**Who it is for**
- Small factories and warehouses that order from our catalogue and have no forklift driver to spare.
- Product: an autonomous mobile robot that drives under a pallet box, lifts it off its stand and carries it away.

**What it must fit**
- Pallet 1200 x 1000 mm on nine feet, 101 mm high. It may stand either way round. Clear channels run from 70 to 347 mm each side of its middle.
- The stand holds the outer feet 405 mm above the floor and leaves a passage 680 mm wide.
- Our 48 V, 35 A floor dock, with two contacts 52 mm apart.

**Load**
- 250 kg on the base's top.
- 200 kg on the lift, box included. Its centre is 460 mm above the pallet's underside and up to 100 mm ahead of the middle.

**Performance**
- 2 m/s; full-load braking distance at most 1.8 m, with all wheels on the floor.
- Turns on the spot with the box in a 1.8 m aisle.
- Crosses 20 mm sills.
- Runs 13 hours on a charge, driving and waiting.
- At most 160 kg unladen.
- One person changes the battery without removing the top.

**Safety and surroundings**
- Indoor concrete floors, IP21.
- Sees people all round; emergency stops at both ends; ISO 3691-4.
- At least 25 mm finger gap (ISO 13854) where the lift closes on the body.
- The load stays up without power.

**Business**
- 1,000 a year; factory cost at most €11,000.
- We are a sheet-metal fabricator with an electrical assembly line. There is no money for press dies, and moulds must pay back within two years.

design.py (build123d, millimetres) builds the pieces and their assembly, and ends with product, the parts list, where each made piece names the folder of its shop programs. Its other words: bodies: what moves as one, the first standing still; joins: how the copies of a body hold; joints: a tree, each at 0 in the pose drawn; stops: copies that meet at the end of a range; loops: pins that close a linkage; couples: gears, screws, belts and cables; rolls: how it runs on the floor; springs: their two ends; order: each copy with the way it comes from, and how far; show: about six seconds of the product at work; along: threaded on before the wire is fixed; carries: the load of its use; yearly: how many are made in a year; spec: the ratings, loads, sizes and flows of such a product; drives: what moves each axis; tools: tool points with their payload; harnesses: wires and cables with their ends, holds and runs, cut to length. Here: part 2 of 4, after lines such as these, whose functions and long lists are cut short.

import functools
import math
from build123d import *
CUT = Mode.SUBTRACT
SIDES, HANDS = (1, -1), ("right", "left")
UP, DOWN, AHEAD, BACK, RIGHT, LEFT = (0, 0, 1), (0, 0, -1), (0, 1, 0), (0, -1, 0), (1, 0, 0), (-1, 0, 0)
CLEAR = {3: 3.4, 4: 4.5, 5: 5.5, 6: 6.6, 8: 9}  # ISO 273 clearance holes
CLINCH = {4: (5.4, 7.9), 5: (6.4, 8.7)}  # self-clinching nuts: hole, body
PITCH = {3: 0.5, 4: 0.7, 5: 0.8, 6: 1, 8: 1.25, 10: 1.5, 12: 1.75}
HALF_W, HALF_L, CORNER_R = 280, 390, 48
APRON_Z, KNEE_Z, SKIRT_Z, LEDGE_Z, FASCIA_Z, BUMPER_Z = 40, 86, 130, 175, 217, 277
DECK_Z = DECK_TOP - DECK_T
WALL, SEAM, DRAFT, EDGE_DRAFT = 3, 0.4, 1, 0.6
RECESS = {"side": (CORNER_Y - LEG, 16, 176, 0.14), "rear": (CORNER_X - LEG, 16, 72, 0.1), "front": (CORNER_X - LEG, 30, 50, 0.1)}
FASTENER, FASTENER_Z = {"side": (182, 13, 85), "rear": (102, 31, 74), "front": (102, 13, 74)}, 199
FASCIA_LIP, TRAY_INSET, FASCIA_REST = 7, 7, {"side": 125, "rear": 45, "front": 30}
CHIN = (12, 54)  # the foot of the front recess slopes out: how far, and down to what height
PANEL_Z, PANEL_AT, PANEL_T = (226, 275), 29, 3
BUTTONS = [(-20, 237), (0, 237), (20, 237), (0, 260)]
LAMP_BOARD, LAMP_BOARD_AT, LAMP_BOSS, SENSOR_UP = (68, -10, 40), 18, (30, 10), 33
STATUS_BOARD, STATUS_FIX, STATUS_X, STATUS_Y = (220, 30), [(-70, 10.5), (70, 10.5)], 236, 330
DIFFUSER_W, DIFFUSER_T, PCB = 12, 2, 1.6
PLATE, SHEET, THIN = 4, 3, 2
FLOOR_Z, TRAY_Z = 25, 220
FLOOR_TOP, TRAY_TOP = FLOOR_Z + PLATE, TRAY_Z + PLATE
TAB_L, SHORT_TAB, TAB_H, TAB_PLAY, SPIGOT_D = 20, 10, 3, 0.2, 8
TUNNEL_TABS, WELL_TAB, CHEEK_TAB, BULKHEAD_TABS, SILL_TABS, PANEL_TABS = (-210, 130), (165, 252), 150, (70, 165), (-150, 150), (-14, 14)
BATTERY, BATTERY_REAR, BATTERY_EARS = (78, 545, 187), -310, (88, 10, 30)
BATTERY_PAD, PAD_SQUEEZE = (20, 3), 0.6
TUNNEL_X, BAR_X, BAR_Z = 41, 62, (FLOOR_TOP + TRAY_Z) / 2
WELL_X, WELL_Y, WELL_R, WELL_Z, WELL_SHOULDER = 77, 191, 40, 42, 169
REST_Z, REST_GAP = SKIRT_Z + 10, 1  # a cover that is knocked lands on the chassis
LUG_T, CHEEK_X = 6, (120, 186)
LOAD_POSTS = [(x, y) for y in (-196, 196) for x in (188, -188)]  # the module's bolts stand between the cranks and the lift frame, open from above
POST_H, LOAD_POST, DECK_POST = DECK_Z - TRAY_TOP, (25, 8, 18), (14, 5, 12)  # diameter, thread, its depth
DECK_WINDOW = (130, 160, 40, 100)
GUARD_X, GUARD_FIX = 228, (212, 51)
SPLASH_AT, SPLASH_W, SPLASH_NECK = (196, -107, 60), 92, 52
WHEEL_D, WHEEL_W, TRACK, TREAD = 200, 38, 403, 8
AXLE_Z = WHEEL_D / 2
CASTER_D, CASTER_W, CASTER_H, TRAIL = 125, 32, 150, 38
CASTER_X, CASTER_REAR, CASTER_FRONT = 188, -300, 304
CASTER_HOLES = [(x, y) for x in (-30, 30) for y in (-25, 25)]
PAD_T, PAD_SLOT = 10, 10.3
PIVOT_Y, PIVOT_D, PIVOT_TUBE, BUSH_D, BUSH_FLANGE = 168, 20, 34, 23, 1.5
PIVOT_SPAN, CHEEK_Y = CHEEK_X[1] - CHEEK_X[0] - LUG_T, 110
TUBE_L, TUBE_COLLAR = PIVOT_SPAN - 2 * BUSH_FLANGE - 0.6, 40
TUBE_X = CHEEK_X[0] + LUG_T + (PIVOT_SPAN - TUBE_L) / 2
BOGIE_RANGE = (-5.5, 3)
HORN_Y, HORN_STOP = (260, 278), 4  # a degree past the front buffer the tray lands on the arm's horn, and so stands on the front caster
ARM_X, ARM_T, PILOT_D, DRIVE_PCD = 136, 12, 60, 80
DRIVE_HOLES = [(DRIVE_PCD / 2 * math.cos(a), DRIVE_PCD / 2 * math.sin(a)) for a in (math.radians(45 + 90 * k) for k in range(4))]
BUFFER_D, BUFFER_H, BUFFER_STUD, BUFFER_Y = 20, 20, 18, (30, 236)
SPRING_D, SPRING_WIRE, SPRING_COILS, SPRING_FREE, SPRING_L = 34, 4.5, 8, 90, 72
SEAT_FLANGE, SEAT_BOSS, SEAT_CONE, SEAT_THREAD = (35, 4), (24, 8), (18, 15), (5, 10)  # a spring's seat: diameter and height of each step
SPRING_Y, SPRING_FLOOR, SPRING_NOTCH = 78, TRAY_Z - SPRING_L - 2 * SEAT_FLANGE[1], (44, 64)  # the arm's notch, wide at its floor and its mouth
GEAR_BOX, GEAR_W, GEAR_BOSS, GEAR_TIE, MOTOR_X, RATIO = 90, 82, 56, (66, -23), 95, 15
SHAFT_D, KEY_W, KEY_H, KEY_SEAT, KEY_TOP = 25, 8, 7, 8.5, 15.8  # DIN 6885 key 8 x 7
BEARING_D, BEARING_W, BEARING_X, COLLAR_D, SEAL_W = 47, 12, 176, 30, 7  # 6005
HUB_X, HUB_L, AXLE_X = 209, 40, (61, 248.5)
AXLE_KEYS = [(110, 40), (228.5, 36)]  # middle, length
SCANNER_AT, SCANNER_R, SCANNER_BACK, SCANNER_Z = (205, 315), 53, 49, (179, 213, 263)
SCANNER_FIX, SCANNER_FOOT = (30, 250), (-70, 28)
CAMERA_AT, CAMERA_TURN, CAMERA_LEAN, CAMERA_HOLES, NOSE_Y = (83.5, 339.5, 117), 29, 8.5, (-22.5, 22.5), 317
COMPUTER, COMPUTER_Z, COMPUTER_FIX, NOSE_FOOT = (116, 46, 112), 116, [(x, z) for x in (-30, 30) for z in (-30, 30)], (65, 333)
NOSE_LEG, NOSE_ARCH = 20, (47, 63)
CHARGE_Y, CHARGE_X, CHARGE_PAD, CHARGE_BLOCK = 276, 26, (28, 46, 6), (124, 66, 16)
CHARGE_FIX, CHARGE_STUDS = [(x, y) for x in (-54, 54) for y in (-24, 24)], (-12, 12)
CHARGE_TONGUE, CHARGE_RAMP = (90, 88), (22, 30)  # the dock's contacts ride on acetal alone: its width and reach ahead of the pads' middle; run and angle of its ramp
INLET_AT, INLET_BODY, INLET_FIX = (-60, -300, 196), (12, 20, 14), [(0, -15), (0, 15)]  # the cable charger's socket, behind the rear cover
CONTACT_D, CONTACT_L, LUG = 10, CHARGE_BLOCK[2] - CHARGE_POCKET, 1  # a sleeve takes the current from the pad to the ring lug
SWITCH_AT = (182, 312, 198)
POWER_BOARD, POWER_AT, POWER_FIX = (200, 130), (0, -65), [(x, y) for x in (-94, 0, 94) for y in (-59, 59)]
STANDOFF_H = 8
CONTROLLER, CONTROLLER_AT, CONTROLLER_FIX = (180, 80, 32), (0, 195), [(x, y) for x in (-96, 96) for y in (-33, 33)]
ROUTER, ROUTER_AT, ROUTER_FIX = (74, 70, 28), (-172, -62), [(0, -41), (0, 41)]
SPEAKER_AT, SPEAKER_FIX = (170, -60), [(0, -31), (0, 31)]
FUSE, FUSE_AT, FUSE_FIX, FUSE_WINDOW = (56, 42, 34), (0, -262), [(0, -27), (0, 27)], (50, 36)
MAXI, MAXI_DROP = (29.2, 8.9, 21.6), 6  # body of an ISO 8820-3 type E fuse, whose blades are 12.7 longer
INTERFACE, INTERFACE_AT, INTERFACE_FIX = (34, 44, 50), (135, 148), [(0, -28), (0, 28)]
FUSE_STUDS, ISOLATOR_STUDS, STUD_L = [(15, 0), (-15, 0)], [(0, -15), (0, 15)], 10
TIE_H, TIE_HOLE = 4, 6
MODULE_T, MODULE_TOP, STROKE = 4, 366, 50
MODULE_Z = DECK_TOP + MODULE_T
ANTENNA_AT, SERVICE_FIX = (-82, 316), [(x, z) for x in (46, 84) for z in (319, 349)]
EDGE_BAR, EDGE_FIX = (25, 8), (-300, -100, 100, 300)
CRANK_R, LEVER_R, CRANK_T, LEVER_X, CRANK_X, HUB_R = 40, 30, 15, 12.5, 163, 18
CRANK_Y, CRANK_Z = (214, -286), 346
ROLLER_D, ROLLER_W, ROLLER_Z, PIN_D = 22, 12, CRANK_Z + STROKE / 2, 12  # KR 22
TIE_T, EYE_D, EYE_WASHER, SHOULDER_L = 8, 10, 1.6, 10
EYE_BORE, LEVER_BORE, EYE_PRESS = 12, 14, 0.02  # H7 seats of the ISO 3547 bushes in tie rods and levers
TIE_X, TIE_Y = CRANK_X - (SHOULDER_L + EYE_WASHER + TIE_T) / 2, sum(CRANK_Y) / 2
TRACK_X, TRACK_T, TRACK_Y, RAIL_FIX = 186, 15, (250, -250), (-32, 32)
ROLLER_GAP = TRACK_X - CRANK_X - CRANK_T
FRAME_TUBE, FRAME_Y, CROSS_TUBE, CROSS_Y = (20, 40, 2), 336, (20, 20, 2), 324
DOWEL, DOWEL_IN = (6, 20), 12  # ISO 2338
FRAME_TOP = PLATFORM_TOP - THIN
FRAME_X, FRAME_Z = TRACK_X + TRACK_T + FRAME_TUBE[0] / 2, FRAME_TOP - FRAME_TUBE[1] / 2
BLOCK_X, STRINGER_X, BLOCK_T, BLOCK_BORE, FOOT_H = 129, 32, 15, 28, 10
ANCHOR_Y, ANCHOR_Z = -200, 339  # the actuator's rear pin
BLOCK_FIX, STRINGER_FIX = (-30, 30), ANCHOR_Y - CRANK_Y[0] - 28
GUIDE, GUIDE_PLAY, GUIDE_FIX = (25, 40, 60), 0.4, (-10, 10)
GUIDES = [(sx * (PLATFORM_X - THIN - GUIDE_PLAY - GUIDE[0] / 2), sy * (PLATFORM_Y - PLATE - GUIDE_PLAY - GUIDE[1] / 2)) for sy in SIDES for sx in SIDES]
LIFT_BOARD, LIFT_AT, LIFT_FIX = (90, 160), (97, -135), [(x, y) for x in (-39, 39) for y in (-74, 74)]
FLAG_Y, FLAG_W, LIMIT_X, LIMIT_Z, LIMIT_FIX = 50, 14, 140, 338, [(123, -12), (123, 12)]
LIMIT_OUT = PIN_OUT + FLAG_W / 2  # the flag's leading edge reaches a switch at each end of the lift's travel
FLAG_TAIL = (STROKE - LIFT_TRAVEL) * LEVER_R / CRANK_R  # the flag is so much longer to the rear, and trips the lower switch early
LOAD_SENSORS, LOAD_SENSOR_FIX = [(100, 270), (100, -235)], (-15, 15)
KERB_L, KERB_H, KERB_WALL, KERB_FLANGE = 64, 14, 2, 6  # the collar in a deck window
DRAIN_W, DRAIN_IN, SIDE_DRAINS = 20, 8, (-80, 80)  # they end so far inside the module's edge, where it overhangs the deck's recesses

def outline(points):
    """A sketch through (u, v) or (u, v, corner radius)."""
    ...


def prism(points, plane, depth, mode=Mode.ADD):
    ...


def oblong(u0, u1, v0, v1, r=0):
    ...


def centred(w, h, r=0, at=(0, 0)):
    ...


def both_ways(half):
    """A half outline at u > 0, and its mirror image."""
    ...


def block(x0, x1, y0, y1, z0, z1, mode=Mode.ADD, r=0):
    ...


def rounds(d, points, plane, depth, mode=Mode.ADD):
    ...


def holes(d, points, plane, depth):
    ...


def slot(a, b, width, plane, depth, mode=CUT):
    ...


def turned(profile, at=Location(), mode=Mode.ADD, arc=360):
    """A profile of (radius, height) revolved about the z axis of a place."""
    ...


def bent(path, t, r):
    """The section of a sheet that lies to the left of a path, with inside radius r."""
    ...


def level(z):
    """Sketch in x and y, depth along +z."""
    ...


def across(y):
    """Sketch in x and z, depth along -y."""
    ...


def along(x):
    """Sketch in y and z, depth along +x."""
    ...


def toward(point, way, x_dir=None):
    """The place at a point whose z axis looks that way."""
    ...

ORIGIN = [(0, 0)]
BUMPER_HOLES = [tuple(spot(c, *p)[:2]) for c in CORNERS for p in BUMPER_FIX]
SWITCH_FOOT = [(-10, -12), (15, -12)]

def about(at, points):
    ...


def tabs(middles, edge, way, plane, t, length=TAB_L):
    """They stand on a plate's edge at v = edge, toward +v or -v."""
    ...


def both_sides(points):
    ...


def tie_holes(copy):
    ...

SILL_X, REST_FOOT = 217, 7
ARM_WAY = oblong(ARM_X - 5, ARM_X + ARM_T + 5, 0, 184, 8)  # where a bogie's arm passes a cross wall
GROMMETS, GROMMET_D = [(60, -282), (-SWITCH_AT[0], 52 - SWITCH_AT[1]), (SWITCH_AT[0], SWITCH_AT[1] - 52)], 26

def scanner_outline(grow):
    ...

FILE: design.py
def make_bulkhead():
    """Braces a bogie's two cheeks against the battery tunnel; sketched in the robot's x and z."""
    outer, low = CHEEK_X[1] + LUG_T, AXLE_Z + 26
    with BuildPart() as part:
        prism(oblong(TUNNEL_X + SHEET, outer, low, TRAY_Z), level(0), LUG_T)
        tabs(BULKHEAD_TABS, TRAY_Z, 1, level(0), LUG_T)
        prism(ARM_WAY, level(0), LUG_T, CUT)
    return part.part


def make_sill():
    """Stiffens the tray between two load posts; its ends turn in to meet them."""
    x, y = LOAD_POSTS[0][0] - 6, LOAD_POSTS[-1][1] + LOAD_POST[0] / 2
    with BuildPart() as part:
        prism(bent([(x, y), (SILL_X, y), (SILL_X, -y), (x, -y)], SHEET, 2 * SHEET), level(TRAY_TOP), 60)
        tabs(SILL_TABS, TRAY_TOP, -1, along(SILL_X), SHEET)
    return part.part


def make_fascia_rest():
    """Backs a fascia's upper edge; sketched in the depth behind the recess and the height."""
    face, foot, back, top = WALL + REST_GAP, TRAY_INSET, TRAY_INSET + REST_FOOT, DECK_Z - 8
    with BuildPart() as part:
        prism([(foot, TRAY_TOP), (foot, TRAY_TOP - TAB_H), (back, TRAY_TOP - TAB_H), (back, top, 2), (face, top, 2), (face, top - 15)], level(0), LUG_T)
    return part.part


def make_cover_lug():
    with BuildPart() as part:
        prism([(-9, -10, 5), (9, -10, 5), (9, TRAY_Z - FASTENER_Z), (-9, TRAY_Z - FASTENER_Z)], level(0), LUG_T)
        tabs([0], TRAY_Z - FASTENER_Z, 1, level(0), LUG_T, SHORT_TAB)
        holes(5, ORIGIN, level(0), LUG_T)
    return part.part


def tap_hole(d, depth, at=Location()):
    """A blind thread down from a place, with its core hole and the drill's point."""
    core = {3: 2.5, 4: 3.3, 5: 4.2, 6: 5, 8: 6.8}[d] / 2
    drilled = depth + 3 * PITCH[d]
    turned([(0, 0), (d / 2, 0), (d / 2, -depth), (core, -depth), (core, -drilled), (0, -drilled - core * math.tan(math.radians(31)))], at, CUT)


def post(d, thread, depth):
    with BuildPart() as part:
        Cylinder(d / 2, POST_H, align=(Align.CENTER, Align.CENTER, Align.MIN))
        chamfer(part.edges().sort_by(Axis.Z)[-1], 0.5)
        tap_hole(thread, depth, Pos(0, 0, POST_H))
        rounds(SPIGOT_D, ORIGIN, level(-TAB_H), TAB_H)
        chamfer(part.edges().sort_by(Axis.Z)[0], 0.5)
    return part.part


def make_load_post():
    return post(*LOAD_POST)


def make_deck_post():
    return post(*DECK_POST)


def make_wheel_guard():
    x, z = GUARD_X + THIN, GUARD_FIX[1]
    with BuildPart() as part:
        prism(bent([(x - 26, -WELL_Y), (x, -WELL_Y), (x, WELL_Y), (x - 26, WELL_Y)], THIN, THIN), level(z - 8), 16)
        prism(both_ways([(85, FLOOR_Z + 2, 10), (120, z - 8)]), along(GUARD_X), THIN)
        holes(CLINCH[4][0], [GUARD_FIX], across(WELL_Y), 2 * WELL_Y)
    return part.part


def make_splash_guard():
    """Shields the contactors, or the safety controller, from the tyre and the floor."""
    _, y, z = SPLASH_AT
    with BuildPart() as part:
        prism(bent([(-WELL_Y, z), (y, z), (y, TRAY_Z)], THIN, THIN), along(-SPLASH_W / 2), SPLASH_W)
        for s in SIDES:  # clears the cover's waist
            prism(oblong(*sorted((s * SPLASH_NECK / 2, s * SPLASH_W)), WELL_SHOULDER, TRAY_Z + 20, 4), across(y), THIN, CUT)
        tabs([0], TRAY_Z, 1, across(y), THIN)
    return part.part


def make_scanner_bracket():
    back = -SCANNER_BACK
    with BuildPart() as part:
        prism(bent([(SCANNER_FOOT[0] - 9, TRAY_TOP), (back, TRAY_TOP), (back, SCANNER_Z[2])], SHEET, SHEET), across(40), 80)
        prism(oblong(-19, 19, 238, 280, 4), along(back - SHEET), SHEET, CUT)
        holes(CLEAR[5], [(s * SCANNER_FIX[0], SCANNER_FIX[1]) for s in SIDES], along(back - SHEET), SHEET)
        holes(CLEAR[4], [(SCANNER_FOOT[0], s * SCANNER_FOOT[1]) for s in SIDES], level(TRAY_TOP), SHEET)
    return part.part


# A camera's back lies at its y = 0, and it looks along +y. It leans as the slot in the front cover does.
CAMERAS = [Pos(s * CAMERA_AT[0], *CAMERA_AT[1:]) * Rot(0, 0, s * CAMERA_TURN) * Rot(0, s * CAMERA_LEAN, 0) for s in SIDES]


def make_nose_bracket():
    """Carries the computer on its back and a camera on each wing. Its legs straddle the charge block, and their toes back the front cover."""
    toe, outer = HALF_L - RECESS["front"][1] + CHIN[0] - WALL - REST_GAP, NOSE_FOOT[0] + NOSE_LEG / 2
    knee = CAMERA_AT[0] - (CAMERA_AT[1] - NOSE_Y) / math.tan(math.radians(CAMERA_TURN))
    tip = (CAMERA_AT[0] + 14 * math.cos(math.radians(CAMERA_TURN)), CAMERA_AT[1] + 14 * math.sin(math.radians(CAMERA_TURN)))
    low, high = CAMERA_AT[2] - 32, CAMERA_AT[2] + 38
    with BuildPart() as part:
        prism(bent(both_ways([tip, (knee, NOSE_Y)]), SHEET, SHEET), level(low), high - low)
        prism(both_ways([(outer, NOSE_ARCH[0]), (outer, NOSE_ARCH[1], 5), (40, NOSE_ARCH[1], 3), (40, low)]), across(NOSE_Y), SHEET)
        for s in SIDES:
            prism(bent([(NOSE_Y - SHEET, NOSE_ARCH[0]), (NOSE_Y - SHEET, FLOOR_TOP), (toe, FLOOR_TOP), (toe, APRON_Z + 12)], SHEET, SHEET), along(s * NOSE_FOOT[0] - NOSE_LEG / 2), NOSE_LEG)
        holes(CLEAR[4], about((0, COMPUTER_Z), COMPUTER_FIX), across(NOSE_Y), SHEET)
        holes(4, both_sides([NOSE_FOOT]), level(FLOOR_TOP), SHEET)
        for s, place in zip(SIDES, CAMERAS):
            wing = Plane(place * across(1).location)
            holes(CLEAR[3], [(0, z) for z in CAMERA_HOLES], wing, SHEET + 2)
            prism(centred(20, 90, at=(s * 16, 0)), wing, SHEET + 2, CUT)  # the wing's end leans too, clear of the caster
    return part.part


def make_button_panel():
    with BuildPart() as part:
        prism(both_ways([(31, TRAY_TOP), (31, PANEL_Z[1] + 4, 2)]), across(PANEL_T), PANEL_T)
        tabs(PANEL_TABS, TRAY_TOP, -1, across(PANEL_T), PANEL_T, SHORT_TAB)
        holes(16.2, BUTTONS, across(PANEL_T), PANEL_T)
    return part.part


def make_switch_bracket():
    """The black block in the waist's corner: a face with the switch, a cheek, and a flange under the tray."""
    low = LEDGE_Z + 4
    with BuildPart() as part:
        prism(bent([(-23, 42), (-23, 0), (23, 0)], THIN, THIN), level(low), 34)
        prism(bent([(0, low + 34), (0, TRAY_Z - THIN), (-20, TRAY_Z - THIN)][::-1], THIN, THIN), along(-18), 41)
        holes(22.3, [(0, SWITCH_AT[2])], across(THIN), THIN)
        holes(CLINCH[4][0], SWITCH_FOOT, level(TRAY_Z - THIN), THIN)
    return part.part


def charge_outlines():
    """The block's flange with its tongue, and the tongue alone."""
    (w, l, _), (wide, reach) = CHARGE_BLOCK, CHARGE_TONGUE
    return both_ways([(w / 2, -l / 2, 4), (w / 2, l / 2, 4), (wide / 2, l / 2, 6), (wide / 2, reach, 5)]), oblong(-wide / 2, wide / 2, -l / 2, reach, 5)


def make_charge_block():
    """Its flange lies on the floor plate. Its tongue fills the plate's fork, flush with the pads at z = 0, and ramps up ahead of it."""
    (flange, tongue), t = charge_outlines(), PLATE + CHARGE_BLOCK[2]
    (wide, reach), (run, angle) = CHARGE_TONGUE, CHARGE_RAMP
    with BuildPart() as part:
        prism(flange, level(PLATE), CHARGE_BLOCK[2])
        prism(tongue, level(0), PLATE)
        prism([(reach - run, 0), (reach, 0), (reach, run * math.tan(math.radians(angle)))], along(-wide), 2 * wide, CUT)
        for s in SIDES:
            prism(centred(CHARGE_PAD[0] + 0.4, CHARGE_PAD[1] + 0.4, 5.2, (s * CHARGE_X, 0)), level(0), CHARGE_PAD[2], CUT)
        holes(CLEAR[4], CHARGE_FIX, level(0), t)
        for d, y in zip((CLEAR[5], CONTACT_D + 0.2), CHARGE_STUDS):
            holes(d, [(s * CHARGE_X, y) for s in SIDES], level(0), t)
    return part.part


def make_socket_lug():
    """Hangs under the tray; its origin is the middle of the charger socket."""
    top = TRAY_Z - INLET_AT[2]
    with BuildPart() as part:
        prism(both_ways([(13, -22, 5), (13, top)]), level(0), PLATE)
        tabs([0], top, 1, level(0), PLATE, SHORT_TAB)
        prism(centred(INLET_BODY[0] + 0.4, INLET_BODY[1] + 0.4, 1), level(0), PLATE, CUT)
        holes(3, INLET_FIX, level(0), PLATE)
    return part.part


def make_contact_sleeve():
    return bushing(CONTACT_D, CLEAR[5], CONTACT_L, 0)


def make_charge_pad():
    with BuildPart() as part:
        prism(centred(*CHARGE_PAD[:2], 5), level(0), CHARGE_PAD[2])
        holes(5, [(0, y) for y in CHARGE_STUDS], level(0), CHARGE_PAD[2])
    return part.part


# Bogies. Turned pieces have their z along the axle, outward.

def buffer_seat(y, angle):
    """The height of the arm's edge that meets a buffer's far rim at the end of the bogie's swing."""
    a, lever = math.radians(abs(angle)), abs(y - PIVOT_Y) + BUFFER_D / 2
    return round(AXLE_Z + (TRAY_Z - BUFFER_H - AXLE_Z) * math.cos(a) - lever * math.sin(a), 1)


PAD_ENDS, TOOLING_HOLES = (CASTER_FRONT - 70, CASTER_FRONT + 37), [(15, 164), (165, 150)]


def make_bogie_arm():
    """Sketched in the robot's y and z."""
    rear, front = (buffer_seat(y, a) for y, a in zip(BUFFER_Y, BOGIE_RANGE))
    pad, chin, stop = CASTER_H + PAD_T, CASTER_H - 12, math.radians(HORN_STOP)
    horn = round(AXLE_Z + (TRAY_Z - AXLE_Z - (HORN_Y[1] - PIVOT_Y) * math.sin(stop)) / math.cos(stop), 1)
    floor, mouth = (w / 2 for w in SPRING_NOTCH)
    notch = [(SPRING_Y + mouth, 176, 8), (SPRING_Y + floor, SPRING_FLOOR, 5), (SPRING_Y - floor, SPRING_FLOOR, 5), (SPRING_Y - mouth, rear, 5)]
    with BuildPart() as part:
        prism([(-50, AXLE_Z - 50, 30), (60, AXLE_Z - 50, 30), (PIVOT_Y + 28, AXLE_Z - 26, 25), (204, chin, 30), (PAD_ENDS[1], chin, 5), (PAD_ENDS[1], pad), (288, pad), (288, pad + 4),
               (HORN_Y[1], horn, 2), (HORN_Y[0], horn, 2), (HORN_Y[0] - 4, front, 3), (222, front, 5), (208, 176, 8), *notch, (2, rear, 5), (-50, AXLE_Z + 40, 30)], level(0), ARM_T)
        block(PAD_ENDS[0], PAD_ENDS[1], pad - PAD_SLOT, pad, 0, ARM_T, CUT)  # the fork for the caster's pad
        holes(PILOT_D, [(0, AXLE_Z)], level(0), ARM_T)
        holes(PIVOT_TUBE + TAB_PLAY, [(PIVOT_Y, AXLE_Z)], level(0), ARM_T)
        holes(CLEAR[6], about((0, AXLE_Z), DRIVE_HOLES), level(0), ARM_T)
        holes(CLEAR[8], TOOLING_HOLES, level(0), ARM_T)
        tap_hole(*SEAT_THREAD, toward((SPRING_Y, SPRING_FLOOR, ARM_T / 2), AHEAD))
    return part.part


def make_bogie_spring():
    """Presses the drive wheel down, also on the side that an uneven floor relieves."""
    return bushing(SPRING_D, SPRING_D - 2 * SPRING_WIRE, SPRING_L, 0)


def make_spring_seat():
    """Its back bears on the arm or the tray at z = 0, and its cone leads the spring on."""
    (flange, face), (boss, neck), (tip, top) = ((d / 2, z) for d, z in (SEAT_FLANGE, SEAT_BOSS, SEAT_CONE))
    with BuildPart() as part:
        turned([(0, 0), (flange, 0), (flange, face), (boss, face), (boss, neck), (tip, top), (0, top)])
        holes(CLEAR[SEAT_THREAD[0]], ORIGIN, level(0), top)
    return part.part


def make_caster_pad():
    inner, rear = ARM_X - 9 - CASTER_X, PAD_ENDS[0] - CASTER_FRONT
    with BuildPart() as part:
        prism([(inner, rear, 3), (inner + 36, rear, 3), (42, -37, 10), (42, 37, 10), (inner, 37, 5)], level(0), PAD_T)
        holes(8, CASTER_HOLES, level(0), PAD_T)
    return part.part


def bushing(outer, bore, length, edge=0.5):
    with BuildPart() as part:
        rounds(outer, ORIGIN, level(0), length)
        holes(bore, ORIGIN, level(0), length)
        if edge:
            chamfer(part.edges().filter_by(GeomType.CIRCLE), edge)
    return part.part


TUBE_SPIGOT = ARM_X + ARM_T - TUBE_X


def make_pivot_tube():
    """Its shoulder seats on the arm's outer face."""
    with BuildPart() as part:
        rounds(PIVOT_TUBE, ORIGIN, level(0), TUBE_SPIGOT)
        rounds(TUBE_COLLAR, ORIGIN, level(TUBE_SPIGOT), TUBE_L - TUBE_SPIGOT)
        holes(BUSH_D, ORIGIN, level(0), TUBE_L)
        ends = part.edges().filter_by(GeomType.CIRCLE).group_by(Axis.Z)
        chamfer(ends[0] + ends[-1], 0.5)
    return part.part


PIVOT_HEAD, PIVOT_SHANK, PIVOT_THREAD, PIVOT_FIT = (22, 8), PIVOT_SPAN + 2 * LUG_T - 0.2, (12, 20), 0.04


def make_pivot_pin():
    """Its head bears at z = 0, and the shank points to +z."""
    r, m, end = (PIVOT_D - PIVOT_FIT) / 2, PIVOT_THREAD[0] / 2, PIVOT_SHANK + PIVOT_THREAD[1]
    with BuildPart() as part:
        with BuildSketch():
            RegularPolygon(PIVOT_HEAD[0] / 2, 6, major_radius=False)
        extrude(amount=-PIVOT_HEAD[1])
        turned([(0, 0), (r, 0), (r, PIVOT_SHANK - 1), (r - 1, PIVOT_SHANK), (m - 1.3, PIVOT_SHANK), (m - 1.3, PIVOT_SHANK + 3), (m, PIVOT_SHANK + 3), (m, end - 1.2), (m - 1.2, end), (0, end)])
    return part.part


HOUSING_FLANGE, HOUSING_BARREL, HOUSING_PILOT, HOUSING_BORE = (96, 8), 62, 4, 41
HOUSING_L = BEARING_X + 2 * BEARING_W + SEAL_W - ARM_X - ARM_T
HOUSING_SEAT = BEARING_X - ARM_X - ARM_T - 0.6  # the gearbox locates the axle, so its bearings stand clear of this shoulder


def make_axle_housing():
    """Its flange bears on the arm at z = 0."""
    flange, pilot, seat = HOUSING_FLANGE[0] / 2, (PILOT_D - 0.04) / 2, HOUSING_SEAT
    with BuildPart() as part:
        turned([(HOUSING_BORE / 2, -HOUSING_PILOT), (pilot - 0.5, -HOUSING_PILOT), (pilot, 0.5 - HOUSING_PILOT), (pilot, 0), (flange, 0), (flange, HOUSING_FLANGE[1]),
                (HOUSING_BARREL / 2, HOUSING_FLANGE[1], 2), (HOUSING_BARREL / 2, HOUSING_L - 1), (HOUSING_BARREL / 2 - 1, HOUSING_L),
                (BEARING_D / 2 + 0.8, HOUSING_L), (BEARING_D / 2, HOUSING_L - 0.8), (BEARING_D / 2, seat), (HOUSING_BORE / 2, seat)])
        holes(CLEAR[6], DRIVE_HOLES, level(0), HOUSING_FLANGE[1])
    return part.part


def key_seat(middle, length):
    """An end-milled keyway on the +x side of a shaft along z."""
    run = (length - KEY_W) / 2
    slot((0, middle - run), (0, middle + run), KEY_W, along(KEY_SEAT), 10)


def keyed_bore(z0, length, turn=0):
    """A shaft's bore along z, with the keyway toward +x."""
    holes(SHAFT_D, ORIGIN, level(z0), length)
    prism(oblong(0, KEY_TOP, -KEY_W / 2, KEY_W / 2), level(z0).rotated((0, 0, turn)), length, CUT)


COLLAR_X, SLIP_FIT, BEARING_FIT, END_THREAD = BEARING_X + 2 * BEARING_W, 0.03, 0.01, (8, 20)


def make_axle():
    """Its z is the distance from the robot's middle plane."""
    r, seat = (SHAFT_D - SLIP_FIT) / 2, (SHAFT_D + BEARING_FIT) / 2
    inner, outer = AXLE_X
    with BuildPart() as part:
        turned([(0, inner), (r - 1, inner), (r, inner + 1), (r, BEARING_X), (seat, BEARING_X + 0.5), (seat, COLLAR_X), (COLLAR_D / 2, COLLAR_X),
                (COLLAR_D / 2, HUB_X - 0.5), (COLLAR_D / 2 - 0.5, HUB_X), (r, HUB_X), (r, outer - 1), (r - 1, outer), (0, outer)])
        for middle, length in AXLE_KEYS:
            key_seat(middle, length)
        tap_hole(*END_THREAD, Pos(0, 0, outer))
        tap_hole(*END_THREAD, toward((0, 0, inner), DOWN))
    return part.part


OUTPUT_X = (AXLE_X[0] - 1, ARM_X + 4)  # the gearbox's hollow shaft
SLEEVE_L, SPACER_L, SLEEVE_BORE = BEARING_X - OUTPUT_X[1], CRANK_X - BLOCK_X - BLOCK_T - 0.3, SHAFT_D + 0.2


def make_axle_sleeve():
    return bushing(COLLAR_D, SLEEVE_BORE, SLEEVE_L, 0)


HUB_RIM, HUB_BOSS, HUB_WEB = WHEEL_D / 2 - TREAD, 25, (TRACK + WHEEL_W) / 2 - HUB_X
HUB_BACK = HUB_WEB - WHEEL_W
RIM_T, RIM_GROOVE, RIM_GROOVES, RIM_POCKET, RIM_POCKETS = 7, (5, 2.5), (-21, -10), (6, 6), 12  # width and depth of the keys that hold the tread
POCKET_MOUTHS = [Rot(0, 0, 360 * (k + 0.5) / RIM_POCKETS) * toward((HUB_RIM, 0, HUB_WEB / 2), RIGHT) for k in range(RIM_POCKETS)]


def tread_keys(mode):
    """The tread fills them: the grooves take its side force, the drilled pockets its torque."""
    (width, depth), (d, deep) = RIM_GROOVE, RIM_POCKET
    for z in RIM_GROOVES:
        turned(oblong(HUB_RIM - depth, HUB_RIM + 1, z, z + width), mode=mode)
    for mouth in POCKET_MOUTHS:
        turned([(0, 1), (d / 2, 1), (d / 2, -deep), (0, -deep - 0.3 * d)], mouth, mode)

def make_wheel_hub():
    """A dished wheel that bears on the axle's collar at z = 0."""
    with BuildPart() as part:
        turned([(0, 0), (HUB_RIM - RIM_T - 1, 0, 3), (HUB_RIM - RIM_T, HUB_BACK), (HUB_RIM, HUB_BACK), (HUB_RIM, HUB_WEB), (HUB_BOSS, HUB_WEB, 3), (HUB_BOSS, HUB_L - 1), (HUB_BOSS - 1, HUB_L), (0, HUB_L)])
        keyed_bore(0, HUB_L)
        turned([(0, 0), (SHAFT_D / 2 + 0.6, 0), (SHAFT_D / 2 - 0.4, 1), (0, 1)], mode=CUT)
        tread_keys(CUT)
    return part.part


def make_tread():
    with BuildPart() as part:
        turned([(HUB_RIM, HUB_BACK), (WHEEL_D / 2 - 0.3, HUB_BACK, 3), (WHEEL_D / 2, HUB_BACK + WHEEL_W / 2), (WHEEL_D / 2 - 0.3, HUB_WEB, 3), (HUB_RIM, HUB_WEB)])
        tread_keys(Mode.ADD)
    return part.part


# Lift mechanism

BLOCK_HOLES = [(s * (BLOCK_X + BLOCK_T / 2), y + dy) for y in CRANK_Y for s in SIDES for dy in BLOCK_FIX]
BLOCK_HOLES += [(s * (STRINGER_X + BLOCK_T / 2), CRANK_Y[0] + STRINGER_FIX) for s in SIDES]
GUIDE_HOLES = [(x, y + dy) for x, y in GUIDES for dy in GUIDE_FIX]
LOAD_SENSOR_HOLES = [(x + dx, y) for x, y in LOAD_SENSORS for dx in LOAD_SENSOR_FIX]


def make_module_floor():
    x, y, w, l = DECK_WINDOW
    with BuildPart() as part:
        prism(centred(2 * HALF_W, 2 * HALF_L, CORNER_R), level(0), MODULE_T)
        block(-STRINGER_X, STRINGER_X, ANCHOR_Y + 100, CRANK_Y[0] + 35, 0, MODULE_T, CUT, 8)
        for s in SIDES:
            prism(centred(w + 1, KERB_L + 1, 7, (s * x, y + (KERB_L - l) / 2)), level(0), MODULE_T, CUT)
            prism(centred(80, 320, 20, (s * 210, 0)), level(0), MODULE_T, CUT)
            prism(centred(220, 55, 20, (0, s * 335)), level(0), MODULE_T, CUT)
            prism(centred(DRAIN_W, 40, 4, (0, s * (HALF_L - DRAIN_IN - 20))), level(0), MODULE_T, CUT)
            for at in SIDE_DRAINS:
                prism(centred(40, DRAIN_W, 4, (s * (HALF_W - DRAIN_IN - 20), at)), level(0), MODULE_T, CUT)
        holes(CLEAR[8], LOAD_POSTS, level(0), MODULE_T)
        holes(7, BUMPER_HOLES, level(0), MODULE_T)
        holes(6, BLOCK_HOLES, level(0), MODULE_T)  # self-clinching studs
        holes(5, GUIDE_HOLES, level(0), MODULE_T)
        holes(3, about(LIFT_AT, LIFT_FIX) + about((0, FLAG_Y), LIMIT_FIX) + LOAD_SENSOR_HOLES, level(0), MODULE_T)
        tie_holes("Module floor-1")
    return part.part


def make_module_ledge():
    with BuildPart() as part:
        block(-EDGE_BAR[0] / 2, EDGE_BAR[0] / 2 - THIN, -320, 320, 0, MODULE_T)
        holes(4, [(0, y) for y in EDGE_FIX], level(0), MODULE_T)
    return part.part


def make_service_plate():
    """Backs the four screws of the rear panel's spare socket place."""
    (x0, z0), (x1, z1) = SERVICE_FIX[0], SERVICE_FIX[-1]
    with BuildPart() as part:
        prism(oblong(x0 - 6, x1 + 6, z0 - 6, z1 + 6, 3), across(THIN + SHEET), SHEET)
        holes(3, SERVICE_FIX, across(THIN + SHEET), SHEET)
    return part.part


SHAFT_HALF, SHAFT_FIT, CRANK_KEY, SHAFT_THREAD = CRANK_X + CRANK_T, 0.06, (CRANK_X + CRANK_T / 2, CRANK_T), (6, 16)
CRANK_KEYWAY = (CRANK_KEY[0], CRANK_T + KEY_W)  # runs out at the end, for a square-ended key
LEVER_KEY, LEVER_LOBE, SET_SCREW = 56, 12, (5, 6)
SHAFT_KEYWAYS = [*both_sides([CRANK_KEYWAY]), (0, LEVER_KEY + KEY_W)]


def make_crank_shaft():
    with BuildPart() as part:
        Cylinder((SHAFT_D - SHAFT_FIT) / 2, 2 * SHAFT_HALF)
        chamfer(part.edges().filter_by(GeomType.CIRCLE), 0.5)
        for middle, length in SHAFT_KEYWAYS:
            key_seat(middle, length)
        for s in SIDES:
            tap_hole(*SHAFT_THREAD, toward((0, 0, s * SHAFT_HALF), (0, 0, s)))
    return part.part


def arm_outline(tip, r):
    """From the hub out to an eye."""
    lean, way = math.acos((HUB_R - r) / math.hypot(*tip)), math.atan2(tip[1], tip[0])
    edges = [(math.cos(way + s * lean), math.sin(way + s * lean)) for s in SIDES]
    with BuildSketch() as sketch:
        Circle(HUB_R)
        with Locations(tip):
            Circle(r)
        add(outline([*[(HUB_R * u, HUB_R * v) for u, v in edges], *[(tip[0] + r * u, tip[1] + r * v) for u, v in edges[::-1]]]))
    return sketch.sketch


ROLLER_STUD, ROLLER_THREAD = (10, 23), 12  # KR 22: the rest of its stud is a plain h7 shank
ROLLER_SEAT = ROLLER_STUD[1] - ROLLER_THREAD - ROLLER_GAP + 0.3


def make_crank():
    """A bell crank: the roller's arm along +x, the tie rod's along -y. The roller's thread is reamed away at both faces for its shank."""
    with BuildPart() as part:
        extrude(arm_outline((CRANK_R, 0), 11), amount=CRANK_T, dir=UP)
        extrude(arm_outline((0, -LEVER_R), 10), amount=CRANK_T, dir=UP)
        keyed_bore(0, CRANK_T)
        holes(ROLLER_STUD[0], [(CRANK_R, 0)], level(0), CRANK_T)
        holes(8, [(0, -LEVER_R)], level(0), CRANK_T)
    return part.part


def make_drive_lever():
    """Two of them take the actuator's eye between them; a set screw in the lobe bears on the key."""
    with BuildPart() as part:
        extrude(arm_outline((0, -LEVER_R), 12), amount=CRANK_T, dir=UP)
        extrude(arm_outline((LEVER_LOBE, 0), LEVER_LOBE), amount=CRANK_T, dir=UP)
        keyed_bore(0, CRANK_T)
        holes(LEVER_BORE, [(0, -LEVER_R)], level(0), CRANK_T)
        holes(SET_SCREW[0], [(0, CRANK_T / 2)], along(0), 2 * LEVER_LOBE + 1)
    return part.part


def make_shaft_spacer():
    return bushing(COLLAR_D, SLEEVE_BORE, SPACER_L, 0)


def make_tie_rod():
    half = (CRANK_Y[0] - CRANK_Y[1]) / 2
    with BuildPart() as part:
        block(-half, half, -7, 7, 0, TIE_T)
        rounds(21, [(s * half, 0) for s in SIDES], level(0), TIE_T)
        prism(oblong(FLAG_Y - TIE_Y - FLAG_W / 2 - FLAG_TAIL, FLAG_Y - TIE_Y + FLAG_W / 2, 0, 23, 2), level(0), TIE_T)  # flag for the end switches
        holes(EYE_BORE, [(s * half, 0) for s in SIDES], level(0), TIE_T)
    return part.part


BLOCK_H = CRANK_Z - MODULE_Z


def make_bearing_block():
    with BuildPart() as part:
        prism(both_ways([(38, -BLOCK_H), (38, FOOT_H - BLOCK_H), (20, FOOT_H - BLOCK_H, 3), (20, HUB_R, 12)]), level(0), BLOCK_T)
        holes(BLOCK_BORE, ORIGIN, level(0), BLOCK_T)
        holes(CLEAR[6], [(x, BLOCK_T / 2) for x in BLOCK_FIX], across(FOOT_H - BLOCK_H), FOOT_H)
    return part.part


STRINGER_PIN = (ANCHOR_Y - CRANK_Y[0], ANCHOR_Z - CRANK_Z)


def make_stringer():
    """Takes the actuator's thrust from its rear pin to the front shaft. Its eye rides on the shaft, which only the two blocks locate."""
    x, foot, half = STRINGER_PIN[0], FOOT_H - BLOCK_H, 12
    with BuildPart() as part:
        prism([(0, -half), (0, half), (x - 18, half, 12), (x - 18, foot, 3), (x - 36, foot), (x - 36, -BLOCK_H), (x + 14, -BLOCK_H), (x + 22, -half, 8)], level(0), BLOCK_T)
        rounds(2 * HUB_R, ORIGIN, level(0), BLOCK_T)
        holes(BLOCK_BORE, ORIGIN, level(0), BLOCK_T)
        holes(PIN_D, [STRINGER_PIN], level(0), BLOCK_T)
        holes(CLEAR[6], [(STRINGER_FIX, BLOCK_T / 2)], across(foot), FOOT_H)
    return part.part


FORK_W, PIN_HEAD, PIN_FIT, CLIP = 2 * (LEVER_X + CRANK_T), (16, 3), 0.05, (8, 1.1)  # DIN 6799 groove
ROD_GRIP, ANCHOR_GRIP = FORK_W + 0.3, 2 * (STRINGER_X + BLOCK_T) + 0.3


def clevis_pin(grip):
    r, groove = (PIN_D - PIN_FIT) / 2, CLIP[0] / 2
    with BuildPart() as part:
        turned([(0, -PIN_HEAD[1]), (PIN_HEAD[0] / 2, -PIN_HEAD[1]), (PIN_HEAD[0] / 2, 0), (r, 0), (r, grip), (groove, grip), (groove, grip + CLIP[1]), (r, grip + CLIP[1]),
                (r, grip + 3.2), (r - 0.8, grip + 4), (0, grip + 4)])
    return part.part


def make_rod_pin():
    return clevis_pin(ROD_GRIP)


def make_anchor_pin():
    return clevis_pin(ANCHOR_GRIP)


TRACK_PLAY, TRACK_THREAD = 0.4, (6, 14)
TRACK_SLOT = [(u, ROLLER_Z - FRAME_TOP - TRACK_PLAY / 2) for u in (-7, 30)]


def track_blank():
    with BuildPart() as part:
        prism([(-42, 0), (42, 0), (42, -31, 2), (22, -35), (22, -60, 2), (-24, -60, 8), (-42, -40, 5)], level(0), TRACK_T)
    return part.part


def make_track_plate():
    """Hangs under the platform from y = 0; a roller enters its slot from the front, and runs in it."""
    r = DOWEL[0] / 2
    with BuildPart() as part:
        add(track_blank())
        slot(*TRACK_SLOT, ROLLER_D + TRACK_PLAY, level(0), TRACK_T)
        for u in RAIL_FIX:
            tap_hole(*TRACK_THREAD, toward((u, 0, TRACK_T / 2), AHEAD))
        turned([(0, 0), (r, 0), (r, -DOWEL_IN), (0, -DOWEL_IN - 0.6 * r)], toward((0, 0, TRACK_T / 2), AHEAD), CUT)
    return part.part


def box_tube(w, h, t, length):
    with BuildPart() as part:
        prism(centred(w, h, t + 1), along(-length / 2), length)
        prism(centred(w - 2 * t, h - 2 * t, 1), along(-length / 2), length, CUT)
    return part.part


def make_frame_side():
    return box_tube(*FRAME_TUBE, 2 * FRAME_Y)


def make_frame_end():
    return box_tube(*CROSS_TUBE, 2 * FRAME_X - FRAME_TUBE[0])


GUIDE_SEAT, GUIDE_WELL = 22, 13


def make_guide_block():
    """Its wide holes let the platform's play be set."""
    w, l, h = GUIDE
    with BuildPart() as part:
        prism(centred(w, l), level(0), h)
        chamfer(part.edges().group_by(Axis.Z)[-1], 1)
        holes(CLEAR[6], [(0, y) for y in GUIDE_FIX], level(0), h)
        holes(GUIDE_WELL, [(0, y) for y in GUIDE_FIX], level(GUIDE_SEAT), h)
    return part.part


def make_limit_bracket():
    with BuildPart() as part:
        prism(bent([(LIMIT_FIX[0][0] - 8, MODULE_Z), (LIMIT_X, MODULE_Z), (LIMIT_X, LIMIT_Z + 12)], THIN, THIN), across(40), 80)
        for s in SIDES:
            slot((s * LIMIT_OUT - 3, LIMIT_Z), (s * LIMIT_OUT + 3, LIMIT_Z), 8.4, along(LIMIT_X - THIN), THIN)
        holes(CLEAR[3], LIMIT_FIX, level(MODULE_Z), THIN)
    return part.part


# Bare boards

def bare_board(rim, fixings):
    with BuildPart() as part:
        prism(rim, level(0), PCB)
        holes(3.2, fixings, level(0), PCB)
    return part.part


def make_power_board():
    return bare_board(centred(*POWER_BOARD), POWER_FIX)


def make_lift_board():
    return bare_board(centred(*LIFT_BOARD), LIFT_FIX)


def make_status_board():
    return bare_board(centred(*STATUS_BOARD), STATUS_FIX)


def make_lamp_board():
    return bare_board(oblong(-LAMP_BOARD[0] / 2, LAMP_BOARD[0] / 2, *LAMP_BOARD[1:]), [(s * LAMP_BOSS[0], LAMP_BOSS[1]) for s in SIDES])


# Standard parts

def hexagon(flats, z0, height, mode=Mode.ADD):
    with BuildSketch(level(z0)) as sketch:
        RegularPolygon(flats / 2, 6, major_radius=False)
    extrude(sketch.sketch, amount=height, mode=mode)


def shank(d, length):
    return [(d / 2, 0.12 * d - length), (0.38 * d, -length), (0, -length)]


def cap_screw(d, length):  # ISO 4762
    head, key = {3: (5.5, 2.5), 4: (7, 3), 5: (8.5, 4), 6: (10, 5), 8: (13, 6)}[d]
    with BuildPart() as part:
        turned([(0, d), (head / 2 - d / 10, d), (head / 2, 0.9 * d), (head / 2, 0), (d / 2, 0), *shank(d, length)])
        hexagon(key, 0.45 * d, d, CUT)
    return part.part


def button_screw(d, length):  # ISO 7380
    head, key = {3: (5.7, 2), 4: (7.6, 2.5), 5: (9.5, 3), 6: (10.5, 4), 8: (14, 5)}[d]
    with BuildPart() as part:
        turned([(0, 0.55 * d), (0.45 * d, 0.55 * d), (head / 2, 0.25 * d, 0.3 * d), (head / 2, 0), (d / 2, 0), *shank(d, length)])
        hexagon(key, 0.22 * d, d, CUT)
    return part.part


def sunk_screw(d, length):  # ISO 10642
    with BuildPart() as part:
        turned([(0, 0), (1.12 * d, 0), (d / 2, -0.62 * d), *shank(d, length)])
        hexagon({4: 2.5, 5: 3}[d], -0.44 * d, d, CUT)
    return part.part


def shoulder_screw():  # ISO 7379; its shoulder seats at z = 0
    r, top = (EYE_D - 0.04) / 2, SHOULDER_L
    with BuildPart() as part:
        turned([(0, top + 7), (8, top + 7, 0.6), (8, top), (r, top), (r, 0), (4, 0), *shank(8, 13)])
        hexagon(5, top + 3, 4, CUT)
    return part.part


def set_screw():  # ISO 4026
    d, length = SET_SCREW
    with BuildPart() as part:
        turned([(0, 0), (d / 2, 0), *shank(d, length)])
        hexagon(d / 2, -2, 2, CUT)
    return part.part


def dowel():
    with BuildPart() as part:
        rounds(DOWEL[0], ORIGIN, level(0), DOWEL[1])
        chamfer(part.edges().filter_by(GeomType.CIRCLE), 0.6)
    return part.part


def tapping_screw():
    with BuildPart() as part:
        turned([(0, 2.4), (1.8, 2.4), (2.75, 1.4), (2.75, 0), (1.45, 0), (1.45, -7.2), (0.3, -9.5), (0, -9.5)])
        block(-1.4, 1.4, -0.35, 0.35, 1.1, 3, CUT)
        block(-0.35, 0.35, -1.4, 1.4, 1.1, 3, CUT)
    return part.part


def nut(d, flats, height, collar=0):
    with BuildPart() as part:
        hexagon(flats, 0, height)
        if collar:
            turned([(0, height), (0.47 * flats, height), (0.4 * flats, height + collar), (0, height + collar)])
        holes(d, ORIGIN, level(0), height + collar)
    return part.part


def lock_nut(d):  # ISO 7040
    return nut(d, *{5: (8, 4.7, 1.5), 6: (10, 5.2, 1.8), 12: (18, 10.8, 3.6)}[d])


WASHER = {4: (9, 4.3, 0.8), 5: (10, 5.3, 1), 6: (12, 6.4, 1.6), 12: (24, 13, 2.5)}  # ISO 7089


def washer(d):
    return bushing(*WASHER[d], 0)


def clinch_nut(d):
    hole, body = CLINCH[d]
    return revolved([(d / 2, -0.9), (hole / 2, -0.9), (hole / 2, 0), (body / 2, 0), (body / 2, 2), (d / 2, 2)])


def clinch_stud(d, length):
    return revolved([(0, 0), (d / 2, 0), (d / 2, length - 0.6), (d / 2 - 0.6, length), (0, length)])


def standoff():
    with BuildPart() as part:
        hexagon(5.5, 0, STANDOFF_H)
        rounds(3, ORIGIN, level(-4), 4)
        holes(3, ORIGIN, level(1.5), STANDOFF_H)
    return part.part


def e_clip():  # DIN 6799
    with BuildPart() as part:
        rounds(16, ORIGIN, level(0), 1)
        holes(CLIP[0], ORIGIN, level(0), 1)
        block(0, 9, -3.5, 3.5, 0, 1, CUT)
    return part.part


def parallel_key(length):  # DIN 6885 A
    with BuildPart() as part:
        slot((0, (KEY_W - length) / 2), (0, (length - KEY_W) / 2), KEY_W, along(KEY_SEAT), KEY_H, Mode.ADD)
    return part.part


def square_key(length):  # DIN 6885 B
    with BuildPart() as part:
        prism(centred(KEY_W, length), along(KEY_SEAT), KEY_H)
    return part.part


def revolved(profile):
    with BuildPart() as part:
        turned(profile)
    return part.part


def pivot_bush():
    return revolved([(PIVOT_D / 2, BUSH_FLANGE), (15, BUSH_FLANGE), (15, 0), (BUSH_D / 2 + 0.02, 0), (BUSH_D / 2 + 0.02, -19.2), (BUSH_D / 2 - 0.4, -20), (PIVOT_D / 2, -20)])


def lip_seal():
    r, lip = BEARING_D / 2 + 0.02, COLLAR_D / 2
    return revolved([(r - 2, 0), (r, 0), (r, SEAL_W), (lip + 0.6, SEAL_W), (lip, 2.6), (lip, 2), (lip + 2, 2), (lip + 2.5, SEAL_W - 2), (r - 2, SEAL_W - 2)])


def rubber_buffer():
    return revolved([(0, -BUFFER_H), (BUFFER_D / 2, -BUFFER_H), (BUFFER_D / 2, 0), (3, 0), (3, BUFFER_STUD), (0, BUFFER_STUD)])


def rubber_pad():
    d, t = BATTERY_PAD
    return revolved([(0, 0), (d / 2, 0), (0.42 * d, -t), (0, -t)])


def grommet():
    r = GROMMET_D / 2
    return revolved([(r - 2.5, -1.5), (r + 1.5, -1.5), (r + 1.5, 0), (r, 0), (r, PLATE), (r + 2.5, PLATE), (r + 2.5, PLATE + 1.5), (r - 2.5, PLATE + 1.5)])


def edging(w, l):
    """Grommet strip round a cable way."""
    with BuildPart() as part:
        prism(centred(w, l, 12), level(0), PLATE)
        for z in (-1, PLATE):
            prism(centred(w + 3, l + 3, 13.5), level(z), 1)
        prism(centred(w - 3, l - 3, 10.5), level(-1), PLATE + 2, CUT)
    return part.part


def tube_plug():
    w, h, t = FRAME_TUBE
    with BuildPart() as part:
        prism(centred(w - 0.4, h - 0.4, 3), level(0), 3)
        prism(centred(w - 2 * t - 2, h - 2 * t - 2, 1), level(-12), 12)
        for z in (-4, -8, -12):  # ribs
            prism(centred(w - 2 * t + 0.08, h - 2 * t + 0.08, 1), level(z), 1)
        prism(centred(w - 2 * t - 5, h - 2 * t - 5), level(-12), 12, CUT)
    return part.part


# Drive unit. Its z runs outward along the axle from the robot's middle plane, and the motor lies toward its -x.

MOTOR = toward((0, 0, MOTOR_X), LEFT, UP)
MOTOR_STACK = (58, 135, 165, 182)  # gearbox's flange, and the far ends of motor, brake and encoder


def gear_case():
    """The axle centres it: its boss stands clear in the arm, and its screws are tightened last."""
    with BuildPart() as part:
        prism(centred(GEAR_BOX, GEAR_BOX, 12), level(ARM_X - GEAR_W), GEAR_W)
        rounds(GEAR_BOSS, ORIGIN, level(ARM_X), 4)
        turned([(0, 40), (39, 40), (39, MOTOR_STACK[0]), (0, MOTOR_STACK[0])], MOTOR)
        turned([(0, 0), (20.05, 0), (20.05, 68), (37, 68), (37, 122), (20.05, 122), (20.05, 150), (0, 150)], mode=CUT)
        turned([(0, 20), (12.05, 20), (12.05, 44), (30, 44), (30, MOTOR_STACK[0]), (0, MOTOR_STACK[0])], MOTOR, CUT)
        holes(6, DRIVE_HOLES, level(ARM_X - 14), 14)
        for s in SIDES:  # spare mounting holes
            holes(TIE_HOLE, [GEAR_TIE[::-1]], across(s * GEAR_BOX / 2), s * 8)
    return part.part


def gear_output():
    with BuildPart() as part:
        turned([(0, OUTPUT_X[0]), (20, OUTPUT_X[0]), (20, 104), (23, 104), (34, 108), (34, 121.9), (20, 121.9), (20, OUTPUT_X[1]), (0, OUTPUT_X[1])])
        keyed_bore(0, 200)
    return part.part


def gear_input():
    return revolved([(0, 23), (8, 23), (12, 34), (12, 44.1), (28, 44.1), (28, 57), (7, 57), (7, 46), (0, 46)])


def motor_stator():
    a, b = MOTOR_STACK[:2]
    with BuildPart() as part:
        prism(centred(78, 78, 14), level(a), b - a)
        turned([(0, a), (7.05, a), (7.05, a + 9), (21, a + 9), (21, b - 9), (7.05, b - 9), (7.05, b), (0, b)], mode=CUT)
        for s in SIDES:  # cable outlets for either hand
            block(-14, 14, s * 38, s * 58, b - 32, b - 4, r=3)
    return part.part


def motor_rotor():
    a, b, _, end = MOTOR_STACK
    return revolved([(0, 46), (7, 46), (7, a + 10), (20.5, a + 10), (20.5, b - 10), (7, b - 10), (7, b + 4), (26, b + 4), (26, b + 8), (5, b + 8), (5, end - 4), (0, end - 4)])


def motor_brake():
    a, b = MOTOR_STACK[1:3]
    return revolved([(27, a), (36, a), (36, b, 2), (5.2, b), (5.2, a + 8.2), (27, a + 8.2)])


def motor_encoder():
    a, b = MOTOR_STACK[2:]
    return revolved([(5.05, a), (26, a), (26, b, 3), (0, b), (0, b - 3), (5.05, b - 3)])


# Casters stand on the floor about their swivel axis; the wheel and its tread about their own axle.

def caster_plate():
    with BuildPart() as part:
        prism(centred(77, 67, 8), level(CASTER_H - 3), 3)
        turned([(0, CASTER_H - 3), (14, CASTER_H - 3), (14, CASTER_H - 9), (22, CASTER_H - 9), (22, CASTER_H - 13), (0, CASTER_H - 13)])
        holes(8.5, CASTER_HOLES, level(CASTER_H - 3), 3)
    return part.part


def caster_fork():
    axle, leg, top = CASTER_D / 2, CASTER_W / 2 + 2, CASTER_H - 3.1
    with BuildPart() as part:
        prism([(26, 135), (22, 105, 30), (-TRAIL + 14, axle - 14, 12), (-TRAIL - 14, axle - 14, 12), (-TRAIL - 2, 135)], along(-leg - 3), 2 * leg + 6)
        # foot guard
        prism(bent([(leg + 5, -TRAIL - 12), (leg + 5, 34), (-leg - 5, 34), (-leg - 5, -TRAIL - 12)], 2, 3), level(axle - 22), 42)
        block(-leg, leg, -60, 30, 0, 130, CUT)
        turned([(0, 133), (28, 133), (28, top, 4), (0, top)])
        turned([(0, top), (14.05, top), (14.05, CASTER_H - 8.95), (22.05, CASTER_H - 8.95), (22.05, CASTER_H - 13), (0, CASTER_H - 13)], mode=CUT)
        rounds(12, [(-TRAIL, axle)], along(-leg - 10), 2 * leg + 20)
    return part.part


def caster_wheel():
    half, rim = CASTER_W / 2, CASTER_D / 2 - 9
    side = [(6.03, half + 1.9), (16, half + 1.9), (18, half - 2), (rim - 4, half - 3), (rim - 3, half), (rim, half), (rim, 4), (rim + 3, 4)]
    return revolved([*side, *[(r, -z) for r, z in side[::-1]]])


def caster_tread():
    half, r = CASTER_W / 2, CASTER_D / 2
    return revolved([(r - 9, -half), (r, -half, 7), (r, half, 7), (r - 9, half), (r - 9, 4), (r - 6, 4), (r - 6, -4), (r - 9, -4)])


# Electric units. Their sockets are: the plug, the mouth's middle, the way out and the row of pins.

MOUTHS = {"SB50": (36, 16.5, 15), "XT90": (21.4, 10.4, 10), "XT60": (16, 8.4, 8), "MR60": (19.4, 8.4, 8), "RJ45": (14, 13.4, 13), "USB-A": (13, 5.5, 12), "USB-C": (9, 3.5, 6.5), "SMA": (8.4, 8.4, 4),
          "Mini-Fit 2x3": (14.2, 10, 9), "JST XH 2": (6, 4.6, 5), "JST XH 4": (11, 4.6, 5), **{f"Micro-Fit 2x{n}": (3 * n + 1.3, 7.3, 6) for n in range(1, 10)}}
BUTTON_DEPTH, SWITCH_DEPTH, STOP_DEPTH, STOP_FLAT = 24, 36, 20, 7
BUTTON_NAMES = ("Halt button", "Resume button", "Power button", "Key switch")
PORTS = {
    "Battery": {"out": ("SB50", (0, 0, 45), BACK, RIGHT), "data": ("Micro-Fit 2x2", (26, 0, 68), BACK, RIGHT)},
    "Charger socket": {"in": ("XT60", (0, 0, SHEET), UP, AHEAD)},
    "Camera": {hand: ("USB-C", (-s * 12.5, 12.5, 26), (-s, 0, 0), AHEAD) for hand, s in zip(HANDS, SIDES)},
    "Computer": {"supply": ("Micro-Fit 2x2", (-20, -20, COMPUTER[2] / 2), UP, RIGHT), "network": ("RJ45", (-42, -22, COMPUTER[2] / 2), UP, RIGHT),
                 **{hand: ("USB-A", (s * 49, 0, -42), AHEAD, RIGHT) for hand, s in zip(HANDS, SIDES)}},
    "Motor controller": {"supply": ("XT90", (12, -CONTROLLER[1] / 2, 12), BACK, RIGHT), "control": ("Micro-Fit 2x2", (36, -CONTROLLER[1] / 2, 12), BACK, RIGHT),
                         **{f"{hand} {use}": (plug, (s * x, -CONTROLLER[1] / 2, 9), BACK, RIGHT) for hand, s in zip(HANDS, SIDES) for use, plug, x in (("motor", "MR60", 78), ("feedback", "Micro-Fit 2x5", 57))}},
    "Router": {"supply": ("Micro-Fit 2x1", (ROUTER[0] / 2, 20, 18), RIGHT, AHEAD), "rear scanner": ("RJ45", (-20, -ROUTER[1] / 2, 16), BACK, RIGHT),
               **{use: (plug, (x, ROUTER[1] / 2, 16), AHEAD, RIGHT) for use, plug, x in (("front scanner", "RJ45", -12), ("antenna", "SMA", 8), ("computer", "RJ45", 26))}},
    "Top interface": {f"{use} {side}": (plug, at, out, RIGHT) for use, plug, x, y, z in (("power", "Mini-Fit 2x3", 0, -13, 14), ("signals", "Micro-Fit 2x5", 6, 3, 40), ("antenna", "SMA", -10, 15, 28))
                      for side, at, out in (("below", (x, -INTERFACE[1] / 2, z), BACK), ("above", (0, y, INTERFACE[2]), UP))},
    "Safety controller": {"inputs": ("Micro-Fit 2x9", (26, 16, 32), UP, RIGHT), "outputs": ("Micro-Fit 2x8", (26, 50, 32), UP, RIGHT)},
    "Contactor": {"coil": ("JST XH 4", (0, 56, 32), UP, RIGHT)},
    "Speaker": {"in": ("JST XH 2", (-24, 0, 18), LEFT, AHEAD)},
    "Buzzer": {"in": ("JST XH 2", (0, 0, -SWITCH_DEPTH), DOWN, RIGHT)},
    "Brake release switch": {"contacts": ("JST XH 4", (0, 0, -SWITCH_DEPTH), DOWN, RIGHT)},
    "Stop button": {"contacts": ("JST XH 4", (-STOP_FLAT, 0, 4 - STOP_DEPTH), LEFT, AHEAD)},
    **{name: {"contacts": ("JST XH 2", (0, 0, -BUTTON_DEPTH), DOWN, RIGHT)} for name in BUTTON_NAMES},
}


def with_sockets(shape, name):
    with BuildPart() as part:
        add(shape)
        for plug, at, out, row in PORTS[name].values():
            (w, h, depth), mouth = MOUTHS[plug], Plane(at, row, out)
            prism(centred(w, h), mouth, -depth, CUT)
            prism(centred(max(w - 7, 1.2), 1.2), mouth.offset(-1), 1 - depth)  # contacts
    return part.part


def tie_mount():
    """The cable lies along x, the tie passes under the saddle, and the ribbed stem grips its hole."""
    with BuildPart() as part:
        prism(centred(19, 19, 2), level(0), 1.4)
        block(-5, 5, -3, 3, 0, TIE_H)
        block(-2.6, 2.6, -3, 3, 1.4, 3, CUT)
        rounds(TIE_HOLE - 1.5, ORIGIN, level(-3.8), 3.8)
        for z in (-1.4, -2.6, -3.8):
            rounds(TIE_HOLE + 0.06, ORIGIN, level(z), 0.7)
    return part.part


def battery():
    w, l, h = BATTERY
    with BuildPart() as part:
        prism(oblong(-w / 2, w / 2, 0, h, 5), across(l), l)
        prism(centred(56, 24, 8, (0, 140)), across(25), 25, CUT)  # grip
        span, thick, high = BATTERY_EARS
        prism(centred(span, high, 3, (0, 25)), across(thick), thick)  # wider than the tunnel, so that it only goes in one way round
    return part.part


def charger_socket():
    with BuildPart() as part:
        prism(centred(18, 38, 4), level(0), SHEET)
        prism(centred(*INLET_BODY[:2], 1), level(0), -INLET_BODY[2])
        holes(CLEAR[3], INLET_FIX, level(0), SHEET)
    return part.part


def scanner():
    hood, low, top = SCANNER_Z
    with BuildPart() as part:
        extrude(level(low) * scanner_outline(0), amount=top - low, dir=UP)
        turned([(0, hood), (41, hood, 3), (40, low - 10, 20), (35, low), (0, low)])
        holes(5, [(s * SCANNER_FIX[0], SCANNER_FIX[1]) for s in SIDES], along(-SCANNER_BACK), 9)
    return part.part


def camera():
    with BuildPart() as part:
        slot((0, -32.5), (0, 32.5), 25, across(25), 25, Mode.ADD)
        holes(7, [(0, z) for z in (-25, -10, 8, 25)], across(25), 0.6)
        holes(3, [(0, z) for z in CAMERA_HOLES], across(5), 5)
    return part.part


def computer():
    w, d, h = COMPUTER
    with BuildPart() as part:
        prism(centred(w, h, 6), across(0), d)
        for k in range(-5, 6):  # cooling ribs
            block(9 * k - 2, 9 * k + 2, -d, 6 - d, -h, h, CUT)
        holes(4, COMPUTER_FIX, across(0), 8)
    return part.part


def flanged_box(size, fixings, screw=4):
    """A unit that stands on a 3 mm foot with clearance holes."""
    w, l, h = size
    with BuildPart() as part:
        prism(centred(w, l, 3), level(0), h)
        prism(centred(max(w, 2 * max(x for x, _ in fixings) + 10), max(l, 2 * max(abs(y) for _, y in fixings) + 10), 3), level(0), SHEET)
        holes(CLEAR[screw], fixings, level(0), SHEET)
    return part.part


def motor_controller():
    w, l, h = CONTROLLER
    with BuildPart() as part:
        add(flanged_box(CONTROLLER, CONTROLLER_FIX))
        for k in range(-8, 9):
            block(10 * k - 2.5, 10 * k + 2.5, -l / 2 + 12, l, h - 4, h, CUT)
    return part.part


def speaker():
    with BuildPart() as part:
        prism(centred(52, 72, 12), level(0), SHEET)
        turned([(0, SHEET), (24, SHEET), (16, 14), (16, 24), (0, 24)])
        block(-24, -12, -5, 5, 13, 23)
        turned([(0, 0), (22, 0), (8, 8), (0, 6)], mode=CUT)
        holes(CLEAR[4], SPEAKER_FIX, level(0), SHEET)
    return part.part


def fuse_holder():
    """Its blade fuse hangs in a finger well, and is drawn into the tunnel once the battery is out."""
    with BuildPart() as part:
        add(flanged_box(FUSE, FUSE_FIX))
        prism(centred(*FUSE_WINDOW, 6), level(0), MAXI[2] - MAXI_DROP, CUT)
        prism(centred(*MAXI[:2], 1), level(-MAXI_DROP), MAXI[2])
        rounds(5, FUSE_STUDS, level(FUSE[2]), STUD_L)
    return part.part
